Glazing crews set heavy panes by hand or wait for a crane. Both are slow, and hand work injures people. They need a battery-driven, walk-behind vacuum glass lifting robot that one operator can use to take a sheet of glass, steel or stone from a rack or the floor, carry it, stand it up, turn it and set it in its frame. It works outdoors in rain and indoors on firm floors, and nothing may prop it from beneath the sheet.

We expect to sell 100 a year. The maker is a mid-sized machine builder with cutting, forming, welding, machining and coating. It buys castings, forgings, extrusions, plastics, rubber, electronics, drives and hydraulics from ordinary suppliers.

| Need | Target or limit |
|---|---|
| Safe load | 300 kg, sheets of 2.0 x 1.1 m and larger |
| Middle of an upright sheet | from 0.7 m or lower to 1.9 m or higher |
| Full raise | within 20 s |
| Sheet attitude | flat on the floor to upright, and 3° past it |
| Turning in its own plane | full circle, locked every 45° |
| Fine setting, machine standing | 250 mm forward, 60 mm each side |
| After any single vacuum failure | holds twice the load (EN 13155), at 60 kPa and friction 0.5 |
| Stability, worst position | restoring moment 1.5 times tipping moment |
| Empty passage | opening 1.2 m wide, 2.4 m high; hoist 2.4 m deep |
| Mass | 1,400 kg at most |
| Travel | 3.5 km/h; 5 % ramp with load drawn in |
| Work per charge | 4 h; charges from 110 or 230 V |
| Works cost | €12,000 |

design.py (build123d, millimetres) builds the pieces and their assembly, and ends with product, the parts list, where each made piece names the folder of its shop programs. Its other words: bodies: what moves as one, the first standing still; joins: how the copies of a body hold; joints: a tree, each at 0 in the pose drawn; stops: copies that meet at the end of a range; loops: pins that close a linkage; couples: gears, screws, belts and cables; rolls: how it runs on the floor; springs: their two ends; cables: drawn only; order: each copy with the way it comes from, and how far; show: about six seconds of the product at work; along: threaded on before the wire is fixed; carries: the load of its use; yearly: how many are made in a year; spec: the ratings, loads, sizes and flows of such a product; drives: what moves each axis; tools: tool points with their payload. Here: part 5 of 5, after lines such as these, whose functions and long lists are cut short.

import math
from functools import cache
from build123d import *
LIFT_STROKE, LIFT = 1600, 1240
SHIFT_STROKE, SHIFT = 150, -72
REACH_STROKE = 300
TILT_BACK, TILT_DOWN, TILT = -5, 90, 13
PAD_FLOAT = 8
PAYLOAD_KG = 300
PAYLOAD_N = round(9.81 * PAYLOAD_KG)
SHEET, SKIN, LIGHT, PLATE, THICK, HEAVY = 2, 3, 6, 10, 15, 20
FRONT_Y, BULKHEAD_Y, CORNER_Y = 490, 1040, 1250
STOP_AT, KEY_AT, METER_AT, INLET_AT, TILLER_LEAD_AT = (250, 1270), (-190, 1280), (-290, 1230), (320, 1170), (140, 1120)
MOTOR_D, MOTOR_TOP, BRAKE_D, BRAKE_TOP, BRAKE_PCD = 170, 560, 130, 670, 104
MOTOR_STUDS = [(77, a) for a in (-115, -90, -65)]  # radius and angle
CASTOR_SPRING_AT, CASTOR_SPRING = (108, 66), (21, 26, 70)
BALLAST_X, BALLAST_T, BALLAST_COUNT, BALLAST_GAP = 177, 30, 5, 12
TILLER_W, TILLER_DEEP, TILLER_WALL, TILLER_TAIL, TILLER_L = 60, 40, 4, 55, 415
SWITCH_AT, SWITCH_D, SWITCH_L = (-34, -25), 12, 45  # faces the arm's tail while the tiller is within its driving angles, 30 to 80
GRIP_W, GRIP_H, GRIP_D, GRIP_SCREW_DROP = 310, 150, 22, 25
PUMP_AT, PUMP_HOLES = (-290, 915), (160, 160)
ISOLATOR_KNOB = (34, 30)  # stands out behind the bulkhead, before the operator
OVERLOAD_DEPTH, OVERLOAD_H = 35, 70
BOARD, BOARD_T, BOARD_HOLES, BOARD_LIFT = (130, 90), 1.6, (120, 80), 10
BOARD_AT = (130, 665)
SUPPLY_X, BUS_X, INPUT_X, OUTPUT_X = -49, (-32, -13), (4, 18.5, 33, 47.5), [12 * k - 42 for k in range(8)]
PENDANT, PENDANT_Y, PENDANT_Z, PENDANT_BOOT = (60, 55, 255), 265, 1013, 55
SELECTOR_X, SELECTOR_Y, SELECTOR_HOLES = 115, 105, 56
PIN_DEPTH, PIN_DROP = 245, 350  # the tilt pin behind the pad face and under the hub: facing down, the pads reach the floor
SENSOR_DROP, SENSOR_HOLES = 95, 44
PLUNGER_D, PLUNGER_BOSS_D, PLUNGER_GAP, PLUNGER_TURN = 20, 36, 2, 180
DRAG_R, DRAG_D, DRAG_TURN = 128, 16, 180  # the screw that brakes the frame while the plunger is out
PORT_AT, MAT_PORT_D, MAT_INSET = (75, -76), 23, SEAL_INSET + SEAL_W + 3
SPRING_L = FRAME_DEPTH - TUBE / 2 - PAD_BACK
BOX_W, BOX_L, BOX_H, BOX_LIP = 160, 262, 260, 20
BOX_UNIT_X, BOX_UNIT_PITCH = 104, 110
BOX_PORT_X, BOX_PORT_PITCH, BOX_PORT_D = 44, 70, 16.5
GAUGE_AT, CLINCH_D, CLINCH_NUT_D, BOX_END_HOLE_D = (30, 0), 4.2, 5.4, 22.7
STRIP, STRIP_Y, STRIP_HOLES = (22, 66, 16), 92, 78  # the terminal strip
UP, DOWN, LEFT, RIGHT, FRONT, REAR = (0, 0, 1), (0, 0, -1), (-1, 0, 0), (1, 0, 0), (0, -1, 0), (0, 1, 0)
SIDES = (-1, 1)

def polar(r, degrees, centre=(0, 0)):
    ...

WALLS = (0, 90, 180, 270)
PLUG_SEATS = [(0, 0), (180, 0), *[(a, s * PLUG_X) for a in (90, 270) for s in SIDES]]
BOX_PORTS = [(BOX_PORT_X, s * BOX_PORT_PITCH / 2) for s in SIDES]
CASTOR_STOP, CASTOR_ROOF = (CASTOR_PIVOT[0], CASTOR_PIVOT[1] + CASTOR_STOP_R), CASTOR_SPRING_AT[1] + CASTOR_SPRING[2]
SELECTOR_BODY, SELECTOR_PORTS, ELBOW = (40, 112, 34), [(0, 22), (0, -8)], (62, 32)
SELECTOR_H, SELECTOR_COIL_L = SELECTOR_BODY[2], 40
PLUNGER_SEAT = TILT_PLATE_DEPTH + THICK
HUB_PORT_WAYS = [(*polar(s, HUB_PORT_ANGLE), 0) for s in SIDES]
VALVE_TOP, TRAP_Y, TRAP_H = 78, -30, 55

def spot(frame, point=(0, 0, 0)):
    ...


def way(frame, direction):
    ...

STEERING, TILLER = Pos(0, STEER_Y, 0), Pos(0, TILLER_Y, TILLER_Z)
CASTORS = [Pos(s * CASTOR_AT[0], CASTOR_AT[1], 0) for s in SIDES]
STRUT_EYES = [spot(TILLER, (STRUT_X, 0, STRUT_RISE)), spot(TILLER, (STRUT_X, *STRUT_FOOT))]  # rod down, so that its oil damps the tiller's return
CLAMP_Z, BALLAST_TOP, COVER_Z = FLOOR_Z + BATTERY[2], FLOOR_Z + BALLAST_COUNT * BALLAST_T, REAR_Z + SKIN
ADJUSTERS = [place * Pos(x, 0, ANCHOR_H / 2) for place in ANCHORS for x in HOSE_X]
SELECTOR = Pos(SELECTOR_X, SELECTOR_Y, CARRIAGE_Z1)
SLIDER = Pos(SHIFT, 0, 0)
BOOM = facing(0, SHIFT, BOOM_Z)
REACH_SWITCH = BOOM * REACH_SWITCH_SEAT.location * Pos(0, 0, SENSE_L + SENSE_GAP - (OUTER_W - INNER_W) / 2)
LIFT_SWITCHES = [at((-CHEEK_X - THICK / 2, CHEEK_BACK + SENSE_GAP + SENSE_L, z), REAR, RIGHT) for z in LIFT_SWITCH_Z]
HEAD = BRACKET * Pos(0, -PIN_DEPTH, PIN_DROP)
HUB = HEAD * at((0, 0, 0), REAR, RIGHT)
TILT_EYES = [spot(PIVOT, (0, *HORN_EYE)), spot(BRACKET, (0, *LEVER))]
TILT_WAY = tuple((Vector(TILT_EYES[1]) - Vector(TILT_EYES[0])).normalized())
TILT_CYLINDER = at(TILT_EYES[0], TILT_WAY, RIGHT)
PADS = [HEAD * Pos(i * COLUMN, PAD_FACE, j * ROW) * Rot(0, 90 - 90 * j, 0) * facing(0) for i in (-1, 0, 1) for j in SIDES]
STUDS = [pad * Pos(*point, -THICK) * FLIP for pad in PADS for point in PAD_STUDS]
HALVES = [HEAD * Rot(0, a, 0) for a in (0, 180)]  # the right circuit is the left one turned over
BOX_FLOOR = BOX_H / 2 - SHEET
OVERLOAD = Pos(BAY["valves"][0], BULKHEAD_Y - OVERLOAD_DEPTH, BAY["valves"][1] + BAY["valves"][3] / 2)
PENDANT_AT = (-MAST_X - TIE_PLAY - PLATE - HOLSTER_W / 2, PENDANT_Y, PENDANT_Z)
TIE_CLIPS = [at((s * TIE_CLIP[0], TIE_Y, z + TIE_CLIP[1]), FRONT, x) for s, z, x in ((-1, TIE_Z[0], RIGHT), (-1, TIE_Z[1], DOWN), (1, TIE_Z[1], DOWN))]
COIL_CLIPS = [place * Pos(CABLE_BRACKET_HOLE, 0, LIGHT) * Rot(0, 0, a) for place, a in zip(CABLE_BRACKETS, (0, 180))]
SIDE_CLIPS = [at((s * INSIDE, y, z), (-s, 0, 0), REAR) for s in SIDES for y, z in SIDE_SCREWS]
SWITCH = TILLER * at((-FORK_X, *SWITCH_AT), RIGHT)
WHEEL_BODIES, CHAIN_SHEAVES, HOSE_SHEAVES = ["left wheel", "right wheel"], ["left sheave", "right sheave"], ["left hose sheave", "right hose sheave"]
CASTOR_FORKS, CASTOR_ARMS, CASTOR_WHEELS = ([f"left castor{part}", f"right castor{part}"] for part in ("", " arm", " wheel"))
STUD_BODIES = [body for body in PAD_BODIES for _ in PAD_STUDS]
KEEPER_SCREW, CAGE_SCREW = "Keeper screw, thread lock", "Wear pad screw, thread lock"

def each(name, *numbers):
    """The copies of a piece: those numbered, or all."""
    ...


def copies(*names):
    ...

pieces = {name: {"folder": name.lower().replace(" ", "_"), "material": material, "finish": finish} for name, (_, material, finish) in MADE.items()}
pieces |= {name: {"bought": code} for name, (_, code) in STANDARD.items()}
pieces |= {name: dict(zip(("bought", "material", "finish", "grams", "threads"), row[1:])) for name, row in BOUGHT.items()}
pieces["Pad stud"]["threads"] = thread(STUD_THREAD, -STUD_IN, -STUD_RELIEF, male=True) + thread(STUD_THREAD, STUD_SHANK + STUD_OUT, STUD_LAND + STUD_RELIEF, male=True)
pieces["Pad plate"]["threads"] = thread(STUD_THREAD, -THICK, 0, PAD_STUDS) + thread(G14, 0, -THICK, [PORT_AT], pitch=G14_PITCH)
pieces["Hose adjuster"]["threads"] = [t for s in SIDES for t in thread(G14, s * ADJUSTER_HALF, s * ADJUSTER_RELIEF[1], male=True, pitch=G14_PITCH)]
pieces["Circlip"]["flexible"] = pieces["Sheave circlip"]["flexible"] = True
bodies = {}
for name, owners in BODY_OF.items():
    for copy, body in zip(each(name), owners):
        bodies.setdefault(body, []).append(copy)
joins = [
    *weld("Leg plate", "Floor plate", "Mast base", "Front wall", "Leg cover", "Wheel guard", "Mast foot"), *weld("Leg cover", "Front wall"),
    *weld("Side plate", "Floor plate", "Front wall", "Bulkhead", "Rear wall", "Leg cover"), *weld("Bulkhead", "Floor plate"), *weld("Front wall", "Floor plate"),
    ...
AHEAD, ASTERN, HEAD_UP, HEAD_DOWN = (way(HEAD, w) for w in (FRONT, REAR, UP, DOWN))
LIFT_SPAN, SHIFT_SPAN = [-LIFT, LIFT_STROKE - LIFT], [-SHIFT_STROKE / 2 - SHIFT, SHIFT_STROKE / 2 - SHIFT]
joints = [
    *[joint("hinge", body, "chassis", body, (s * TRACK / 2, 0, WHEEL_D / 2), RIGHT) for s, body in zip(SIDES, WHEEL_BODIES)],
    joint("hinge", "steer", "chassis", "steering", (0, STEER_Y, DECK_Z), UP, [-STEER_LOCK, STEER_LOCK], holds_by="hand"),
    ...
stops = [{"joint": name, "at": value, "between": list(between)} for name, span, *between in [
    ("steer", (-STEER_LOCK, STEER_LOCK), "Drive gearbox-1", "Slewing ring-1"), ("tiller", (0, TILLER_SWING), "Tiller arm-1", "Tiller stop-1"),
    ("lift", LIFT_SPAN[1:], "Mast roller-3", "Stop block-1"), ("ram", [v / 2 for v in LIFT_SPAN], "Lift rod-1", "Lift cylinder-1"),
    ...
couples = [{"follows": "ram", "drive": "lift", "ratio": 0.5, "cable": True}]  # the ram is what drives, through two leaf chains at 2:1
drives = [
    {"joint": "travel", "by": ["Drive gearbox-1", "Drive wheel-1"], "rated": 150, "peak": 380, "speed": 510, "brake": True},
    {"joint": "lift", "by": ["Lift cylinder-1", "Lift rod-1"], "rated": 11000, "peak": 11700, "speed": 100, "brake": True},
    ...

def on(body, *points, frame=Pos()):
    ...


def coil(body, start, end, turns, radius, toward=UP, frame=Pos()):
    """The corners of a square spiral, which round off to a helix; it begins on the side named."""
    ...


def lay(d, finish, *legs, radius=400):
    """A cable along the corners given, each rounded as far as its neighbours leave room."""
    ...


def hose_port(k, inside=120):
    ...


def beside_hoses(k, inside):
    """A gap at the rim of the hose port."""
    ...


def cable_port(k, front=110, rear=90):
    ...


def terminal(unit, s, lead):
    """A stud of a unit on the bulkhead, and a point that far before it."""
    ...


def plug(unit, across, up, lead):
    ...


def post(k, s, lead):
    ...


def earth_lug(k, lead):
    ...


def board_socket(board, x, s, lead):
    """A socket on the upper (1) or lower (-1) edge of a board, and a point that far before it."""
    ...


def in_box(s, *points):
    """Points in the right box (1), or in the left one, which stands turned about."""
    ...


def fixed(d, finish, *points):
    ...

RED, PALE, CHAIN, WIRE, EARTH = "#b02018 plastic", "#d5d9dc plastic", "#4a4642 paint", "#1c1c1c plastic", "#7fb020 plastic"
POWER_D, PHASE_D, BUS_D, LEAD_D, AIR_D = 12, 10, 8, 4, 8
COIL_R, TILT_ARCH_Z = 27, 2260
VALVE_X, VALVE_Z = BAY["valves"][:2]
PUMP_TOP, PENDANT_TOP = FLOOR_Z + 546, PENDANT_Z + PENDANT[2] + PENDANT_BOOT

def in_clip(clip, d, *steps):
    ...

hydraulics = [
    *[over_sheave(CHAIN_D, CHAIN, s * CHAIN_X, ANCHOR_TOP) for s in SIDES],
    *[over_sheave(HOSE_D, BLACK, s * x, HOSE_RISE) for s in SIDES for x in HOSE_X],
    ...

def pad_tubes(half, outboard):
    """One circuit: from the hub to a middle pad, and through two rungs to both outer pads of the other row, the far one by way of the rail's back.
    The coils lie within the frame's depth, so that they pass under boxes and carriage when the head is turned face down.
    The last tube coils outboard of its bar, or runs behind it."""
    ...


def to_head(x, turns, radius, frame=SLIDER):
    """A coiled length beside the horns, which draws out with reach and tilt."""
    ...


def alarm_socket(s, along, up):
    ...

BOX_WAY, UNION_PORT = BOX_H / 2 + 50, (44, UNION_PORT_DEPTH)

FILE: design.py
TRAP_TOP = (BOX_PORT_X, TRAP_Y, VALVE_TOP + TRAP_H - BOX_FLOOR)
# Vacuum, two circuits: pump, check valve, reservoir with its gauge, release valve, filter, water trap, rotary union, three pads.
# The pads alternate: each circuit's three enclose the load's middle, so that either alone holds 3.8 times the safe load face down, 2.5 upright and 2.1 part-way down (EN 13155).
# Each tee hangs in its three tubes. Each alarm feels its circuit on the pads' side. With a sheet on, the lift rises only while both circuits are under -60 kPa.
vacuum = [
    *[tube for half, outboard in zip(HALVES, (True, False)) for tube in pad_tubes(half, outboard)],
    *[lay(AIR_D, PALE, in_box(s, *points)) for s in SIDES for points in (
        [(BOX_UNIT_X, 75, -105), (BOX_UNIT_X, 112, -105), (BOX_PORT_X, 112, -110), (BOX_PORT_X, 55, -110)],
        [(BOX_UNIT_X, -80, 20), (BOX_UNIT_X, -80, -30), (BOX_PORT_X, -100, -45), (BOX_PORT_X, -100, -110), (BOX_PORT_X, -55, -110)])],
    *[lay(LEAD_D, PALE, in_box(s, (BOX_W - 18, s * GAUGE_AT[0], 0), (118, s * GAUGE_AT[0], 0), (118, s * 65, -12), (BOX_UNIT_X, s * 90, -12), (BOX_UNIT_X, s * 90, 20))) for s in SIDES],
    *[lay(LEAD_D, PALE, in_box(s, (BOX_PORT_X + 10, 5, -92), (BOX_PORT_X + 10, 5, -12), *alarm_socket(s, 15, -10)[::-1])) for s in SIDES],
    lay(AIR_D, PALE, in_box(-1, TRAP_TOP, (BOX_PORT_X, -35, 100), (BOX_PORT_X, -35, BOX_H / 2 + 165)), to_head(-150, 8.5, COIL_R),
        on("tilt bracket", (-110, UNION_PORT[1], 0), (-UNION_PORT[0], UNION_PORT[1], 0), frame=HEAD)),
    lay(AIR_D, PALE, in_box(1, TRAP_TOP, (BOX_PORT_X, -35, 100), (BOX_PORT_X, -35, BOX_WAY + 15)), on("slider", (-215, -186, 1755), (-215, -186, 1850), frame=SLIDER), to_head(-215, 8, COIL_R),
        on("tilt bracket", (-150, UNION_PORT[1], 85), (85, UNION_PORT[1], 70), (85, UNION_PORT[1], 0), (*UNION_PORT, 0), frame=HEAD), radius=50),
]


def box_socket(s, x, edge, lead):
    return on("slider", *board_socket(1 + (s > 0), x, edge, lead))


def on_strip(s, z, lead):
    """A pole of a box's terminal strip, and a point that far before it."""
    return in_box(s, *[(SHEET + BOARD_LIFT + STRIP[2] + step, s * STRIP_Y, z) for step in (0, lead)])


def box_leads(s):
    """From a box's terminal strip to its board's supply and bus; from the board to its alarm, pump, release valve and sensor; from the alarm to its sounder."""
    return [lay(LEAD_D, WIRE, *legs) for legs in (
        (on_strip(s, 28, 15), in_box(s, (30, s * STRIP_Y, 108)), box_socket(s, SUPPLY_X, 1, 63)[::-1]),
        (on_strip(s, 20, 20), in_box(s, (30, s * 80, 97)), box_socket(s, BUS_X[s > 0], 1, 52)[::-1]),
        (box_socket(s, OUTPUT_X[0], -1, 25), in_box(s, (20, -78, -70), (70, -62, -12), *alarm_socket(s, 0, 0)[::-1])),
        (in_box(s, *alarm_socket(s, -15, 10), (BOX_W / 2, s * -62, 4), (BOX_W / 2, s * (30 - BOX_L / 2), 0)),),
        (box_socket(s, OUTPUT_X[4], -1, 25), in_box(s, (BOX_UNIT_X - 26, OUTPUT_X[4], -70))),
        (box_socket(s, OUTPUT_X[6], -1, 30), in_box(s, (BOX_PORT_X - 12, OUTPUT_X[6], -75))),
        (box_socket(s, INPUT_X[0], 1, 18), in_box(s, (BOX_PORT_X, 0, 63), (BOX_PORT_X, -3, -92))))]


def from_lift_switch(k, lead):
    return [spot(LIFT_SWITCHES[k], (0, 0, step)) for step in (0, lead)]


def overload_plug(lead):
    return [spot(OVERLOAD, (0, 0, OVERLOAD_H + step)) for step in (0, lead)]


# Rails: 24 V 200 A from four 6 V batteries through the main fuse, the isolator and the main contactor, for traction (90 A peak) and the pump (130 A).
#   The small fuses' bar is fed from behind the isolator, so that with it off the whole machine is dead, vacuum boxes and mast cable too;
#   24 V 10 A from the fuse block through the key switch, for the traction controller's logic and the safety relay;
#   24 V 6 A from the safety relay's contacts, the only supply of the chassis board with all its coils, and of the main contactor's coil;
#   twice 24 V 5 A from the fuse block, ahead of key and stop, a pair of cores for each vacuum box (3 A right, 1.9 A left); 24 V 1 A for the pendant.
#   5 V 0.1 A on each board. Every board is fed at its supply socket alone, through its own fuse: the bus sockets have no supply pole.
#   Thin leads have both poles, with the minus from the fuse block's bar.
# Mast cable, seven cores of 1 mm2, from the fuse block's terminals to the right box's terminal strip: two supply pairs, the bus pair, the reach switch's signal.
#   The red link, five cores, takes the left box's pair, the bus and that signal on to the left strip. Each strip has a lead to its board's supply, and one to its bus.
# Stop buttons: the two break contacts of the cover's and of the pendant's lie in series in the safety relay's two channels; the pendant's cable has eight cores.
#   Either button, or a cut in that cable, opens the main contactor and takes the supply from every hydraulic coil in the chassis, with no processor between:
#   pump and traction stop, the brake falls in, seat and lowering valves shut. The vacuum stays on. The two valves' hand releases lower a load without power.
# Drive motor: traction controller, 3 x 16 mm2; its brake and encoder, and the tiller head: the same controller, a multicore lead each.
#   The tiller switch reports through the tiller head: upright or flat, the brake is on.
#   The reach switch and the lower lift switch are wired to the controller's two slow-down inputs: it gives 4 km/h only while both see steel,
#   with the boom in and the lift under 300; else, or with a lead cut, 1 km/h. The charger's interlock lead goes to its drive inhibit.
# Pump motor: pump contactor, 35 mm2.
# Chassis board, outputs 1 to 5: seat valve and 4/3 valves; 6: pump contactor; 7 and 8, pulsed: proportional flow and lowering valves, which creep
#   on the first step of a pendant button. Bus: pendant, and mast cable. Input 4: traction controller.
#   Input 1: the overload switch's break contact; open for 0.5 s, it bars lifting and reaching out, and leaves lowering, drawing in, shift and tilt free.
#   Input 2: the upper lift switch's break output; it stops the lift 5 under the top, which is the carriage's run-on, so that no relief pressure is shut in.
# A board in each vacuum box, for its own circuit alone. Output 1: alarm unit; 5: pump; 7: release valve; 8, right: selector.
#   Input 1: vacuum sensor; 2 and 3, left: reach switch, by way of the strip, and inclinometer.
#   Each alarm unit drives its sounder from its own battery when the vacuum is low or output 1 goes dead while a sheet is held (EN 13155).
# Charger: three cores from the fused inlet, whose earth also goes to a screw of its own; out to the 20 A fuse and the battery's minus.
#   A second earth lead bonds the cover that carries the inlet.
# The mast cable's coil hangs between two brackets, outside upright and carriage: 3450 of cable for a span of 190 to 1750. The upper lift switch's lead is tied
#   to that cable up the mast. Without current the release valves join the pads to the reservoirs.
wiring = [
    *[fixed(POWER_D, WIRE, *post(k, s, 48), *post(k + 1, s, 48)[::-1]) for k, s in ((0, 1), (1, -1), (2, 1))],
    fixed(POWER_D, RED, *post(3, -1, 75), (345, 810, 540), *terminal("fuse", 1, 105)[::-1]),
    fixed(POWER_D, RED, *terminal("fuse", -1, 190), (100, 780, 700), *terminal("isolator", 1, 200)[::-1]),
    fixed(POWER_D, RED, *terminal("isolator", -1, 140), (25, 895, 565), *terminal("main", 1, 50)[::-1]),
    fixed(6, RED, *terminal("main", 1, 30), (230, 930, 530), *plug("fuse", -34, -10, 70)[::-1]),
    fixed(POWER_D, RED, *terminal("main", -1, 95), *terminal("pump", -1, 95)[::-1]),
    fixed(POWER_D, RED, *terminal("pump", -1, 130), *terminal("traction", 1, 135)[::-1]),
    fixed(POWER_D, RED, *terminal("pump", 1, 155), (-100, 825, PUMP_TOP + 55), (PUMP_AT[0] + 30, PUMP_AT[1], PUMP_TOP + 55), (PUMP_AT[0] + 30, PUMP_AT[1], PUMP_TOP)),
    fixed(POWER_D, WIRE, *post(0, -1, 60), *in_clip(SIDE_CLIPS[0], POWER_D, -52, 0), *in_clip(SIDE_CLIPS[2], POWER_D, 0, 48), (-385, 800, PUMP_TOP + 55),
          (PUMP_AT[0] - 30, PUMP_AT[1], PUMP_TOP + 55), (PUMP_AT[0] - 30, PUMP_AT[1], PUMP_TOP)),
    fixed(POWER_D, WIRE, *post(0, -1, 85), (200, 700, 560), *terminal("traction", -1, 170)[::-1]),
    *[lay(PHASE_D, WIRE, on("chassis", *plug("traction", 25 * k - 50, -40, 65), *cable_port(5 + k, 120, 70 + 14 * k), (200, 1110 + 14 * k, 430), (105, 1075 + 14 * k, 430)),
          on("steering", (100, -120 + 14 * k, 640 - 12 * k), (*polar(*stud), 640 - 12 * k), (*polar(*stud), MOTOR_TOP + 16), frame=STEERING)) for k, stud in enumerate(MOTOR_STUDS)],
    lay(6, WIRE, on("chassis", *plug("traction", 40, -40, 90), *cable_port(0, 145, 150), (190, 1230, 470), (130, 1215, 470)),
        on("steering", (*polar(120, -20), 640), (*polar(BRAKE_D / 2, -20), 640), frame=STEERING)),
    lay(6, WIRE, on("tiller", (-12, 12, TILLER_L - 2 * GRIP_SCREW_DROP), (-12, 12, -TILLER_TAIL - 20), frame=TILLER),
        on("steering", (-12, 1120, 698), (-12, 1085, 760)), on("chassis", (60, 1090, 850), (*TILLER_LEAD_AT, 780), (*TILLER_LEAD_AT, 600), *cable_port(3, 70, 60)[::-1], *plug("traction", -40, 35, 30)[::-1]),
        radius=35),
    lay(LEAD_D, WIRE, on("steering", (0, 0, -SWITCH_L), (0, 0, -SWITCH_L - 25), frame=SWITCH), on("steering", (-100, 1150, 750), (12, 1150, 750), (12, 1180, 698)),
        on("tiller", (12, 12, -TILLER_TAIL - 20), (12, 12, TILLER_L - 2 * GRIP_SCREW_DROP), frame=TILLER), radius=35),
    fixed(LEAD_D, EARTH, (INLET_AT[0] + 7, INLET_AT[1], COVER_Z - 35), (INLET_AT[0] + 7, INLET_AT[1], 590), (385, 1120, 575), *earth_lug(0, 40)[::-1]),
    fixed(LEAD_D, EARTH, *earth_lug(1, 40), (385, 1110, 612), (280, 1110, 612), *earth_lug(2, 40)[::-1]),
    fixed(6, WIRE, *terminal("traction", -1, 40), (265, 945, 520), *plug("fuse", -34, 0, 45)[::-1]),
    fixed(LEAD_D, RED, *plug("fuse", 34, 10, 60), *plug("traction", 55, 20, 40)[::-1]),
    fixed(5, WIRE, *plug("main", -12, -22, 85), *plug("relay", 12, 40, 35)[::-1]),
    *[fixed(d, WIRE, (*point, COVER_Z - deep), (*point, z), *around, *cable_port(k, front, 110)[::-1], *end[::-1]) for d, point, deep, z, around, k, front, end in [
        (5, STOP_AT, 50, 580, [], 2, 215, plug("relay", 12, 22, 105)), (5, KEY_AT, 45, 585, [(-120, 1325, 585), (170, 1325, 585)], 4, 60, plug("fuse", 0, 8, 25)),
        (4, METER_AT, 45, 575, [(-200, 1335, 575), (235, 1335, 575)], 1, 95, plug("fuse", -3, -4, 25)), (7, INLET_AT, 35, 565, [], 8, 135, plug("charger", 90, 40, 65))]],
    fixed(6, RED, *plug("charger", 0, 45, 45), *plug("fuse", 8, -8, 80)[::-1]),
    fixed(6, WIRE, *plug("charger", -90, 45, 110), (-150, 800, 540), *post(0, -1, 105)[::-1]),
    fixed(6, RED, *plug("fuse", 35, 0, 35), (400, 950, 480), (400, 900, 362), *plug("relay", 12, -38, 30)[::-1]),
    fixed(6, RED, *plug("relay", -12, 40, 25), (28, 905, 520), (28, 950, 785), *board_socket(0, SUPPLY_X, 1, 75)[::-1]),
    fixed(LEAD_D, WIRE, *plug("relay", -12, 22, 65), (15, 862, 520), (15, 900, 810), *board_socket(0, BUS_X[0], 1, 100)[::-1]),
    fixed(LEAD_D, WIRE, *plug("fuse", -34, 10, 22), (262, 975, 580), (232, 960, 800), *board_socket(0, BUS_X[1], 1, 90)[::-1]),
    fixed(LEAD_D, WIRE, *plug("traction", 0, 40, 25), (315, 960, 740), *board_socket(0, INPUT_X[3], 1, 30)[::-1]),
    *[fixed(LEAD_D, WIRE, *board_socket(0, OUTPUT_X[k], -1, 35), (BOARD_AT[0] + OUTPUT_X[k], 900 - 6 * k, 585), (VALVE_X + x, 900 - 6 * k, VALVE_Z + z), (VALVE_X + x, BULKHEAD_Y - 108, VALVE_Z + z))
      for k, (x, z) in enumerate([(55, 55), (55, 0), (55, -55), (-55, 55), (-55, -55)])],
    fixed(LEAD_D, WIRE, *board_socket(0, OUTPUT_X[6], -1, 35), (BOARD_AT[0] + OUTPUT_X[6], 870, 585), (VALVE_X - 55, 870, VALVE_Z), (VALVE_X - 55, BULKHEAD_Y - 108, VALVE_Z)),
    fixed(LEAD_D, WIRE, *board_socket(0, OUTPUT_X[7], -1, 35), (BOARD_AT[0] + OUTPUT_X[7], 800, 585), (PUMP_AT[0], 790, 480), (PUMP_AT[0], PUMP_AT[1] - 85, 480)),
    fixed(LEAD_D, WIRE, *board_socket(0, OUTPUT_X[5], -1, 25), (BOARD_AT[0] + OUTPUT_X[5], 950, 595), (150, 950, 470), *plug("pump", -12, -22, 30)[::-1]),
    fixed(LEAD_D, WIRE, *plug("charger", 105, 55, 30), (390, 940, 600), *plug("traction", 55, 40, 60)[::-1]),
    fixed(LEAD_D, WIRE, *plug("fuse", 34, -10, 45), (385, 960, 600), *plug("traction", 55, -20, 25)[::-1]),
    fixed(LEAD_D, WIRE, *from_lift_switch(0, 22), (-362, 345, 470), (-375, 360, 612), *beside_hoses(7, 190), (-230, 735, 835), (250, 800, 780), *plug("traction", -20, 40, 120)[::-1]),
    fixed(LEAD_D, WIRE, *from_lift_switch(1, 13), (-275, 321, 2000), (-275, 322, 1300), (-250, 322, 1120), (-250, 322, 940), (-265, 322, 760), (-290, 335, 665), *beside_hoses(3, 70),
          (-290, 610, 835), (140, 950, 830), *board_socket(0, INPUT_X[1], 1, 110)[::-1]),
    fixed(LEAD_D, WIRE, *overload_plug(20), (100, 990, 775), *board_socket(0, INPUT_X[0], 1, 60)[::-1]),
    lay(BUS_D, WIRE, on("chassis", *plug("relay", -12, -22, 100), (0, 825, 620), (-200, 700, 740), *hose_port(2, 150)[::-1], (-345, 300, 790),
                        *[p for k in range(3) for p in ((-322, 280 - 30 * k, 1000 - 25 * k), (-425 + 14 * k, 270 - 30 * k, 965 - 20 * k), (-400 + 6 * k, 265 - 30 * k, 790 - 22 * k),
                                                        (-322, 240 - 30 * k, 800 - 15 * k))][:-1],
                        (-435, 240, 760), (-435, PENDANT_Y, 950), (-410, PENDANT_Y, PENDANT_TOP + 40), (*PENDANT_AT[:2], PENDANT_TOP + 40), (*PENDANT_AT[:2], PENDANT_TOP))),
    lay(BUS_D, WIRE, on("chassis", *plug("fuse", 22, -11, 150), *in_clip(SIDE_CLIPS[3], BUS_D, 80, 0), *in_clip(SIDE_CLIPS[5], BUS_D, 0, -50), (-220, 715, 815),
                        *hose_port(3, 170)[::-1], (-280, 375, 660), (-280, 329, 720), *in_clip(TIE_CLIPS[0], BUS_D, -90, 90), (-282, 329, 1300), *in_clip(TIE_CLIPS[1], BUS_D, -42, 0),
                        *in_clip(TIE_CLIPS[2], BUS_D, 0, 42), (282, 314, 2135), (342, 316, 2155), *in_clip(COIL_CLIPS[0], BUS_D, 78, 0, -18)),
        coil("chassis", (368, 177, 2067), (362, 165, 2040), 3, COIL_R, FRONT)[1:-1], coil("chassis", (362, 165, 2040), (370, 80, 1715), 10, COIL_R, FRONT)[:-1],
        coil("carriage", (370, 80, 1715), (373, 90, 1653), 7, COIL_R, FRONT)[:-1], on("carriage", *in_clip(COIL_CLIPS[1], BUS_D, -32, 0, 63)),
        coil("slider", (329, 26, 1586), (195, 23, 1559), 8.5, COIL_R, DOWN)[1:], in_box(1, (BOX_W / 2 - 2.5, 195, 0), (BOX_W / 2 - 2.5, 125, 0)), on_strip(1, 0, 49.5)[::-1], radius=60),
    lay(6, RED, on_strip(1, -20, 20), in_box(1, (48, 60, 40), (*BOX_PORTS[1], 85), (*BOX_PORTS[1], BOX_WAY)),
        in_box(-1, (*BOX_PORTS[1], BOX_WAY), (*BOX_PORTS[1], 25), (66, 0, 10), (66, -50, 10)), on_strip(-1, -20, 36)[::-1], radius=20),
    *box_leads(-1), *box_leads(1),
    lay(LEAD_D, WIRE, on_strip(-1, 0, 49), in_box(-1, (BOX_W / 2 - 3, -215, 0)), on("slider", (0, 0, 50), (0, 0, 0), frame=REACH_SWITCH), radius=20),
    lay(LEAD_D, WIRE, on_strip(-1, 10, 27), in_box(-1, (36, -66, 75)), box_socket(-1, INPUT_X[1], 1, 30)[::-1], radius=20),
    lay(LEAD_D, WIRE, box_socket(-1, INPUT_X[2], 1, 40),
        in_box(-1, (26, -55, 85), (26, -72, 40), (30, -72, 3), *[(BOX_W / 2 + 3, y, z) for y, z in ((-76, 0), (-182, 0), (-182, 60), (-145, 105), (-145, 170))]),
        on("slider", (-270, -116, 1745), frame=SLIDER), to_head(-275, 12.5, 15),
        on("tilt bracket", (-130, 270, -72), (0, 270, -80), (0, PLUNGER_SEAT + 18, -SENSOR_DROP), frame=HEAD), radius=20),
    lay(LEAD_D, WIRE, box_socket(1, OUTPUT_X[7], -1, 22), in_box(1, (18, 72, -67), (BOX_W / 2 + 4, 80, 0), (BOX_W / 2 + 4, 165, 0), (97, 172, 70)),
        on("carriage", (SELECTOR_X + 100, 20, 1740)),
        on("carriage", *[(0, -SELECTOR_BODY[1] / 2 - SELECTOR_COIL_L - step, (LIGHT + SELECTOR_H) / 2) for step in (30, 0)], frame=SELECTOR), radius=20),
]
cables = hydraulics + vacuum + wiring


# ================================================================ order of assembly
def put(direction, travel, *names):
    return [{"put": copies(*names), "from": list(direction), "travel": travel}]


def first(*names):
    return [{"put": copies(*names)}]


def led(moves, *names):
    """Several straight moves, counted from the piece's place outward."""
    return [{"put": copies(*names), "path": [list(move) for move in moves]}]


def from_sides(travel, *names, inward=False):
    """The first half of each piece's copies from the left, the rest from the right."""
    halves = [(c[:len(c) // 2], c[len(c) // 2:]) for c in map(copies, names)]
    ways = (RIGHT, LEFT) if inward else (LEFT, RIGHT)
    return [step for k in (0, 1) for step in put(ways[k], travel, *[half[k] for half in halves])]


def group(name, *steps):
    return [{"group": name, "steps": [step for some in steps for step in some]}]


def bearing(k):
    return each("Bearing inner ring", k) + each("Bearing outer ring", k)


def front_wheel(k, out, back):
    return [
        *group(f"wheel {k}", first(each("Load wheel", k), each("Load tyre", k)), put(back, 40, bearing(2 * k - 1)), put(out, 70, each("Bearing sleeve", k)),
               put(out, 40, bearing(2 * k))),
        *put(back, 120, each("Stub axle", k)), *put(out, 100, each("Bearing spacer", k)), *put(out, 110, f"@wheel {k}"), *put(out, 40, each("Axle nut", k))]


def sheaves(k, out):
    return [
        *group(f"sheave {k}", first(each("Chain sheave", k)), put(out, 30, each("Sheave inner ring", k) + each("Sheave outer ring", k)), put(out, 10, each("Sheave circlip", k))),
        *put(out, 110, each("Sheave spacer", 2 * k - 1)), *put(out, 110, f"@sheave {k}"), *put(out, 90, each("Sheave spacer", 2 * k)),
        *put(out, 70, each("Hose sheave", k)), *put(out, 10, each("Circlip", k))]


def chain_anchors(*numbers):
    return [step for k in numbers for step in (
        *group(f"anchor {k}", first(each("Chain anchor", k)), put(DOWN, 170, each("Anchor nut", 8 + k))),
        *put(UP, 160, f"@anchor {k}"), *put(DOWN, 90, each("Anchor nut", k)), *put(DOWN, 90, each("Anchor nut", 4 + k)))]


def hose_adjusters(*numbers):
    lower = [k + len(ADJUSTERS) for k in numbers]
    return [*put(DOWN, 180, each("Hose adjuster", *numbers)), *put(UP, 30, each("Adjuster nut", *numbers)), *put(DOWN, 30, each("Adjuster nut", *lower)),
            *put(UP, 15, each("Hose end", *numbers)), *put(DOWN, 15, each("Hose end", *lower))]


def cover_half(name, s, units, *nuts):
    """It slides clear of the steering flange, the left one of the isolator's knob too, and then lifts over the side plate."""
    clear = [(65, 0, 0)] if s > 0 else [(-92, 0, 0), (0, ISOLATOR_KNOB[1] + 2, 0)]
    return [*group(name, first(name), put(UP, 60, *units), *[put(DOWN, 60, *some) for some in nuts]), *led([*clear, (0, 0, 55), (s * 400, 0, 0)], f"@{name}")]


def pad(k):
    studs = (2 * k - 1, 2 * k)
    return [
        *group(f"pad {k}", first(each("Pad plate", k)), put(ASTERN, 30, each("Pad stud", *studs), each("Pad fitting", k)), put(AHEAD, 20, each("Pad mat", k)),
               put(AHEAD, 20, each("Suction pad seal", k)), put(AHEAD, 20, each("Port screen", k)), put(ASTERN, 130, each("Pad spring", *studs))),
        *put(AHEAD, 100, f"@pad {k}"), *put(ASTERN, 30, each("Pad washer", *studs)), *put(ASTERN, 30, each("Pad nut", *studs))]


def pad_bar(k, out):
    ends = (2 * k - 1, 2 * k)
    bolts = range(8 * k - 7, 8 * k + 1)
    return [
        *[step for e in ends for step in group(f"extension {e}", first(each("Rail extension", e)), put(out, 20, each("Clamp seat", e)), put(out, 30, each("Clamp dowel", e)),
                                             put([-v for v in out], 500, each("Clamp bolt", *range(4 * e - 3, 4 * e + 1)))) + put(out, 420, f"@extension {e}")],
        *group(f"bar {k}", first(each("Pad bar", k)), put(HEAD_DOWN, 20, each("Tube cap", 4 * k - 3)), put(HEAD_UP, 20, each("Tube cap", 4 * k - 2))),
        *put(out, 100, f"@bar {k}"), *put(out, 40, each("Clamp plate", *ends)),
        *put(out, 30, each("Clamp nut", *bolts))]


def vacuum_box(k, out):
    two, four = (2 * k - 1, 2 * k), range(4 * k - 3, 4 * k + 1)
    return [
        *group(f"box {k}", first(each("Vacuum box", k)), put([-v for v in out], 20, each("Clinch standoff", *four, *[n + 8 for n in two])),
               put([-v for v in out], 8, each("Clinch nut", *four)), put(UP, 20, each("Box lid", k)), put(UP, 15, each("Lid gland", *two)),
               led([(0, 0, -30), (out[0] * 200, 0, 0)], each("Lid gland nut", *two))),
        *put(out, 30, f"@box {k}"), *put(out, 30, each("Vacuum box screw", *four)),
        *put(out, 200, each("Control board", k + 1)), *put(out, 20, each("Board screw", *[n + 4 for n in four])),
        *put(out, 200, each("Terminal strip", k)), *put(out, 20, each("Strip screw", *two)),
        *put(FRONT, 220, each("Vacuum valve", k)), *put(DOWN, 20, each("Silencer", *two)), *put(UP, 20, each("Water trap", k)),
        *put(FRONT, 220, each("Vacuum pump", k)), *put(DOWN, 20, each("Vacuum unit screw", *two)),
        *led([(0, 0, -20), (0, -260, 0)], each("Vacuum reservoir", k)), *put(UP, 20, each("Vacuum unit screw", *[n + 4 for n in two])),
        *group(f"box cover {k}", first(each("Vacuum box cover", k)), put(FRONT, 40, each("Sounder", k)), put(out, 40, each("Vacuum gauge", k)),
               put(REAR, 40, each("Panel nut", 3 + k)), put([-v for v in out], 170, each("Dial nut", 1 + k)), put(REAR, 20, each("Cable gland", k)),
               put(FRONT, 20, each("Gland nut", k)), put([-v for v in out], 170, each("Vacuum alarm", k)), put(out, 15, each("Alarm screw", *two))),
        *led([(out[0] * 200, 0, 0)], f"@box cover {k}"), *put(out, 20, each("Box cover screw", *four))]


def pad_cage(k, out):
    """A cage slides into the mouth with its two pads, while the inner boom is drawn out."""
    drawn_out = {c: [0, -REACH_STROKE, 0] for c in INNER_BOOM}
    return [*group(f"cage {k}", first(each("Pad cage", k)), put(out, 15, each("Wear pad", 2 * k - 1, 2 * k))),
            {**put(FRONT, 100, f"@cage {k}")[0], "aside": drawn_out}, *put(out, 14, each(CAGE_SCREW, 3 * k - 2, 3 * k - 1, 3 * k))]


WALL_WAYS = [way(BOOM, (*polar(1, a), 0)) for a in WALLS]
INNER_BOOM = copies("Inner boom", "Nose plate", "Tail plate", "Horn", each("Plug shim", *range(5, 11)), each("Wear plug", *range(5, 11)))
order = [
    # the chassis and mast are welded, then coated
    *first("Floor plate"), *put(DOWN, 50, "Leg plate"), *put(UP, 50, "Deck cheek", "Battery frame"), *put(UP, 50, "Bulkhead"), *put(UP, 50, "Drive deck"),
    *put(REAR, 30, "Cover ledge"), *put(UP, 50, "Front wall"),
    *put(DOWN, 50, "Mast base"), *put(UP, 50, "Leg cover"), *from_sides(50, "Side plate"), *put(REAR, 120, "Rear wall"), *put(UP, 50, "Wheel guard"),
    *put(UP, 50, "Mast upright"), *put(UP, 130, "Mast foot"), *from_sides(30, "Mast strut"), *put(REAR, 130, "Mast tie"),
    *put(FRONT, 50, "Cylinder saddle"), *put(FRONT, 50, each("Anchor block", 1, 2)), *put(REAR, 30, "Crane eye"),
    *put(RIGHT, 50, "Switch bracket"), *put(RIGHT, 30, "Cable bracket-1"),
    *group("holster", first("Pendant holster"), put(DOWN, 20, "Holster floor")), *put(LEFT, 30, "@holster"),
    # running gear, then ballast before anything overhangs
    *front_wheel(1, LEFT, RIGHT), *front_wheel(2, RIGHT, LEFT), *put(UP, 500, "Ballast rod"), *put(DOWN, 130, each("Ballast nut", 5, 6, 7, 8)),
    *put(DOWN, 50, "Castor plate", "Castor fork", "Castor arm", "Castor spring", "Castor wheel"), *put(DOWN, 25, "Castor screw"),
    *put(DOWN, 700, "Slewing ring", "Drive gearbox", "Drive motor", "Drive wheel"), *put(UP, 40, "Ring screw"),
    *[step for k in range(1, BALLAST_COUNT + 1) for step in put(UP, 500, each("Ballast plate", k, k + BALLAST_COUNT))],
    *put(UP, 40, "Ballast washer"), *put(UP, 40, each("Ballast nut", 1, 2, 3, 4)),
    # battery bay
    *put(FRONT, 20, "Hose grommet", "Bulkhead grommet"), *put(FRONT, 60, "Valve block", "Traction controller", "Contactor", "Main fuse", "Charger", "Safety relay", "Battery isolator"),
    *put(RIGHT, 20, each("Hose clip", 7, 8, 9)), *put(LEFT, 20, each("Cable clip", 12, 13, 14)), *from_sides(30, "Side screw"), *from_sides(20, "Side nut", inward=True),
    *put(FRONT, 130, "Bay screw"), *put(UP, 20, "Overload switch"), *put(FRONT, 20, "Board standoff"), *put(FRONT, 30, "Control board-1"), *put(FRONT, 20, each("Board screw", 1, 2, 3, 4)),
    *put(FRONT, 50, "Board cover"), *put(FRONT, 20, "Board cover screw"), *put(UP, 700, "Power unit"), *put(UP, 30, "Power unit screw"),
    *put(UP, 700, "Battery rod"), *put(DOWN, 130, each("Battery nut", 3, 4)), *[step for copy in each("Battery") for step in put(UP, 700, copy)], *put(UP, 50, "Battery clamp"), *put(UP, 30, each("Battery nut", 1, 2)),
    # tiller and rear covers
    *put(UP, 20, "Steering seal"), *group("fork", first("Steering flange"), put(UP, 30, "Fork cheek"), put(FRONT, 40, "Tiller stop")), *put(UP, 30, "@fork"), *put(UP, 40, "Steering screw"),
    *group("arm", first("Tiller arm"), put(RIGHT, 20, "Strut boss")), *put(REAR, 90, "@arm"),
    *put(LEFT, 100, "Tiller pin"), *put(DOWN, 20, "Tiller clip"), *put(UP, 60, "Tiller head", "Tiller grip"),
    *put(RIGHT, 80, "Tiller bolt"), *put(LEFT, 20, "Tiller nut"), *put(RIGHT, 40, "Gas strut", "Gas strut rod"), *put(RIGHT, 40, "Strut screw"),
    *put(LEFT, 30, "Tiller switch"), *put(LEFT, 45, "Tiller switch nut"),
    *put(REAR, 15, each("Earth lock washer", 1, 2)), *put(REAR, 15, each("Earth lug", 1, 2)), *put(REAR, 20, "Earth screw"),
    *cover_half("Left rear cover", -1, ("Key switch", "Battery meter"), ("Panel nut-2", "Dial nut-1")),
    *cover_half("Right rear cover", 1, ("Emergency stop button", "Charging inlet", "Tiller grommet", "Cover earth screw", "Seam seal"),
                ("Panel nut-1", "Panel nut-3", "Earth lock washer-3"), ["Earth lug-3"], ["Earth nut"]), *put(UP, 20, "Rear cover screw"),
    # lift
    *led([(0, 0, 25), (0, -200, 0)], "Lift cylinder", "Lift rod"), *put(DOWN, 20, "Keeper-7"), *put(DOWN, 30, each(KEEPER_SCREW, 7)), *put(FRONT, 150, "U-bolt"), *put(REAR, 30, "U-bolt nut"),
    *chain_anchors(1, 2), *put(FRONT, 20, each("Cable clip", 1, 2, 3, 4)), *put(FRONT, 20, each("Clip screw", 1, 2, 3, 4)),
    *put(FRONT, 40, "Lift switch"), *put(FRONT, 20, each("Lift switch nut", 1, 2)), *put(REAR, 14, each("Lift switch nut", 3, 4)),
    *hose_adjusters(1, 2, 3, 4),
    *group("carriage", first("Carriage plate"), put(FRONT, 30, "Carriage bar"), from_sides(30, "Carriage end"), put(REAR, 30, "Roller cheek"),
           put(RIGHT, 30, "Cable bracket-2"), put(REAR, 30, each("Anchor block", 3, 4)), from_sides(30, each("Roller stub", 1, 3, 2, 4)),
           from_sides(40, each("Mast roller", 1, 3, 2, 4), each("Mast roller inner ring", 1, 3, 2, 4)),
           from_sides(20, each("Plug shim", 1, 3, 2, 4)), from_sides(20, each("Wear plug", 1, 3, 2, 4)),
           from_sides(20, each("Hose clip", 1, 2, 3, 4), inward=True), from_sides(20, each("Clip screw", 12, 13, 14, 15), inward=True),
           put(REAR, 20, each("Hose clip", 5, 6)), put(REAR, 20, each("Clip screw", 16, 17)), put(FRONT, 20, "Cable clip-5"), put(FRONT, 20, "Clip screw-5"),
           put(UP, 30, "Selector valve"), put(UP, 30, "Selector screw"), put(UP, 30, each("Hose elbow", 1, 2)), put(LEFT, 20, "Hose fitting"),
           hose_adjusters(5, 6, 7, 8)),
    *put(UP, 800, "@carriage"), *put(UP, 40, "Stop block"), *from_sides(40, "Stop screw"),
    *group("crosshead", first("Crosshead"), put(RIGHT, 220, "Sheave axle"), put(UP, 30, "Crosshead set screw-1"), sheaves(1, LEFT), sheaves(2, RIGHT)),
    *put(UP, 450, "@crosshead"), *put(REAR, 120, "Crosshead set screw-2"),
    *chain_anchors(3, 4),
    # slider and boom
    *group("inner boom", first("Inner boom"), put(REAR, 40, "Tail plate"), put(FRONT, 30, "Nose plate"), from_sides(30, "Horn"),
           *[put(way(BOOM, (*polar(1, a), 0)), 20, each(name, k)) for name in ("Plug shim", "Wear plug") for k, (a, _) in enumerate(PLUG_SEATS, 5)]),
    *group("slider", first("Outer boom"), put(REAR, 30, "Boom cap"), put(FRONT, 220, "Boom collar-1"), put(FRONT, 80, "Boom collar-2"),
           put(LEFT, 30, "Left slider cheek"), put(RIGHT, 30, "Right slider cheek"),
           put(RIGHT, 260, "Guide tube"), from_sides(50, each("Bronze bush", 1, 3, 2, 4)), put(FRONT, 15, each("Grease nipple", 1, 2)), put(FRONT, 500, "@inner boom"),
           *[pad_cage(k, w) for k, w in enumerate(WALL_WAYS, 1)],
           put(REAR, 520, "Reach cylinder", "Reach rod"), put(REAR, 40, "Reach flange screw"),
           put(FRONT, 20, "Reach thrust washer"), put(FRONT, 20, "Reach washer"), put(FRONT, 20, "Reach shim"), put(FRONT, 50, "Reach rod screw"),
           put(LEFT, 60, "Reach switch"), put(LEFT, 50, "Reach switch nut"),
           put(LEFT, 230, "Shift cylinder", "Shift rod"), put(RIGHT, 10, "Shift shim"), put(RIGHT, 40, "Shift rod screw")),
    *put(FRONT, 100, "@slider"), *put(RIGHT, 580, "Cross rod"), *from_sides(20, each("Keeper", 1, 3, 2, 4)), *from_sides(30, each(KEEPER_SCREW, 1, 3, 2, 4)),
    *put(LEFT, 40, "Shift screw"),
    *vacuum_box(1, LEFT), *vacuum_box(2, RIGHT),
    # tilt bracket, hub and frame
    *group("frame", first("Centre plate"), put(ASTERN, 50, "Spindle"), from_sides(30, each("Rung", 1, 2)), put(HEAD_DOWN, 30, "Rail-1"), put(HEAD_UP, 30, "Rail-2"),
           put(AHEAD, 70, each("Rung", 3, 4)), put(AHEAD, 70, "Middle arm"), put(HEAD_DOWN, 20, "Tube cap-3"), put(HEAD_UP, 20, "Tube cap-4"), put(ASTERN, 20, "Rail nut"),
           put(ASTERN, 20, each("Cable clip", *range(6, 12))), put(ASTERN, 20, each("Clip screw", *range(6, 12)))),
    *group("bracket", first("Tilt plate"), put(AHEAD, 30, "Plunger boss"), put(ASTERN, 30, "Tilt cheek"), put(RIGHT, 160, "Pivot tube"), from_sides(50, each("Bronze bush", 5, 6)),
           put(AHEAD, 15, "Grease nipple-3"), put(AHEAD, 100, "Hub housing"), put(AHEAD, 40, "Hub screw"), put(AHEAD, 40, "Hub bearing cup-1", "Hub bearing cone-1"),
           put(ASTERN, 50, "Hub bearing cup-2", "Hub bearing cone-2"), put(AHEAD, 20, "Hub seal"), put(ASTERN, 70, "Index plunger", "Index pin"),
           put(ASTERN, 30, "Inclinometer"), put(ASTERN, 20, "Inclinometer screw"), put(AHEAD, 120, "@frame"), put(ASTERN, 40, "Spindle lock nut"), put(ASTERN, 50, "Drag screw"),
           put(ASTERN, 180, "Rotary union", "Rotary union shaft"), put(ASTERN, 20, "Union screw"), put(HEAD_DOWN, 30, "Union set screw"),
           *[put(way(HUB, w), 15, each("Hub fitting", k)) for k, w in enumerate(HUB_PORT_WAYS, 1)], put(AHEAD, 50, "Tube tee"),
           put([-v for v in TILT_WAY], 100, "Tilt cylinder", "Tilt rod"), put(LEFT, 160, "Lever pin"), put(RIGHT, 10, "Circlip-4"),
           put(way(TILT_CYLINDER, REAR), 20, each("Hose elbow", 3, 4))),
    *put(FRONT, 150, "@bracket"), *put(RIGHT, 200, "Tilt pin"), *from_sides(20, each("Keeper", 5, 6)), *from_sides(30, each(KEEPER_SCREW, 5, 6)),
    *put(LEFT, 210, "Horn pin"), *put(RIGHT, 10, "Circlip-3"),
    # bars, pads and covers
    *pad_bar(1, LEFT), *pad_bar(2, RIGHT), *put(HEAD_UP, 80, "Lock bolt"), *put(HEAD_DOWN, 20, "Lock nut"), *put(ASTERN, 20, "Rail set screw"),
    *[step for k in range(1, 7) for step in pad(k)],
    *group("guard", first("Guard mesh"), put(FRONT, 20, "Guard bar")), *put(REAR, 30, "@guard"), *put(REAR, 20, "Guard screw"),
    *group("hood", first("Hood"), from_sides(30, each("Well nut", 1, 3, 2, 4))), *put(UP, 200, "@hood"), *from_sides(30, each("Hood screw", 1, 3, 2, 4)), *put(UP, 100, "Pendant"),
]

product = {
    "name": "Vacuum glass lifting robot, mast type, 300 kg",
    "yearly": 100,
    "pieces": pieces,
    "bodies": bodies,
    "joins": joins,
    "joints": joints,
    "stops": stops,
    "loops": [{"between": ["tilt rod", "tilt bracket"], "at": TILT_EYES[1], "axis": RIGHT}, {"between": ["strut rod", "steering"], "at": STRUT_EYES[1], "axis": RIGHT}],
    "couples": couples,
    "springs": [{"copy": copy, "from": [body, spot(place)], "to": ["frame", spot(place, (0, 0, SPRING_L))]} for copy, body, place in zip(each("Pad spring"), STUD_BODIES, STUDS)]
    + [{"copy": copy, "from": [arm, spot(place, (0, *CASTOR_SPRING_AT))], "to": [fork, spot(place, (0, CASTOR_SPRING_AT[0], CASTOR_ROOF))]}
       for copy, arm, fork, place in zip(each("Castor spring"), CASTOR_ARMS, CASTOR_FORKS, CASTORS)],
    "rolls": {"along": FRONT, "driven_by": "travel",
              "wheels": [["travel", "Drive wheel-1"], *zip(WHEEL_BODIES, each("Load tyre")), *zip(CASTOR_WHEELS, each("Castor wheel"))]},
    "drives": drives,
    "tools": [{"on": "Centre plate-1", "at": spot(HEAD), "payload_kg": PAYLOAD_KG}],
    "carries": [{"on": each("Pad plate"), "newtons": PAYLOAD_N}],
    "cables": cables,
    "order": order,
    "show": [
        {"move": {"tilt": TILT_DOWN - TILT, "tiller": 40, "shift": -SHIFT}, "seconds": 1},
        {"move": {"lift": PAD_FLOAT - LIFT}, "seconds": 1.2},
        {"move": {"lift": 0}, "seconds": 1},
        {"move": {"tilt": -TILT, "index": PLUNGER_TURN, "drag": DRAG_TURN, "travel": 180}, "seconds": 1},
        {"move": {"rotate": 90, "lift": LIFT_STROKE - LIFT}, "seconds": 1},
        {"move": {"index": 0, "drag": 0, "reach": REACH_STROKE, "shift": SHIFT_SPAN[1]}, "seconds": 1},
        {"move": {"steer": 45}, "seconds": 0.5},
    ],
    "spec": {
        "grams": 1100000, "volts": 24, "watts": 3700, "run_hours": 4, "use": "outdoor",
        "loads": [{"on": "Centre plate-1", "newtons": PAYLOAD_N, "way": DOWN, "at": spot(HEAD)}],
        "work": [{"drive": "lift", "by": "fluid", "out": "lift", "travel": LIFT_STROKE, "newtons": PAYLOAD_N, "rated": 11000},
                 {"drive": "tilt", "by": "fluid", "out": "tilt", "travel": TILT_DOWN - TILT_BACK, "newtons": PAYLOAD_N * PIN_DROP, "rated": 2600000}],
        # One pad's port, under 0.8 bar of vacuum; the rest of the way lies in tubes and bought units
        "flows": [{"of": "air", "bar": 0.8, "in": spot(PADS[0], (*PORT_AT, 1)), "out": spot(PADS[0], (*PORT_AT, -2 * THICK)), "bore": 5}],
    },
}
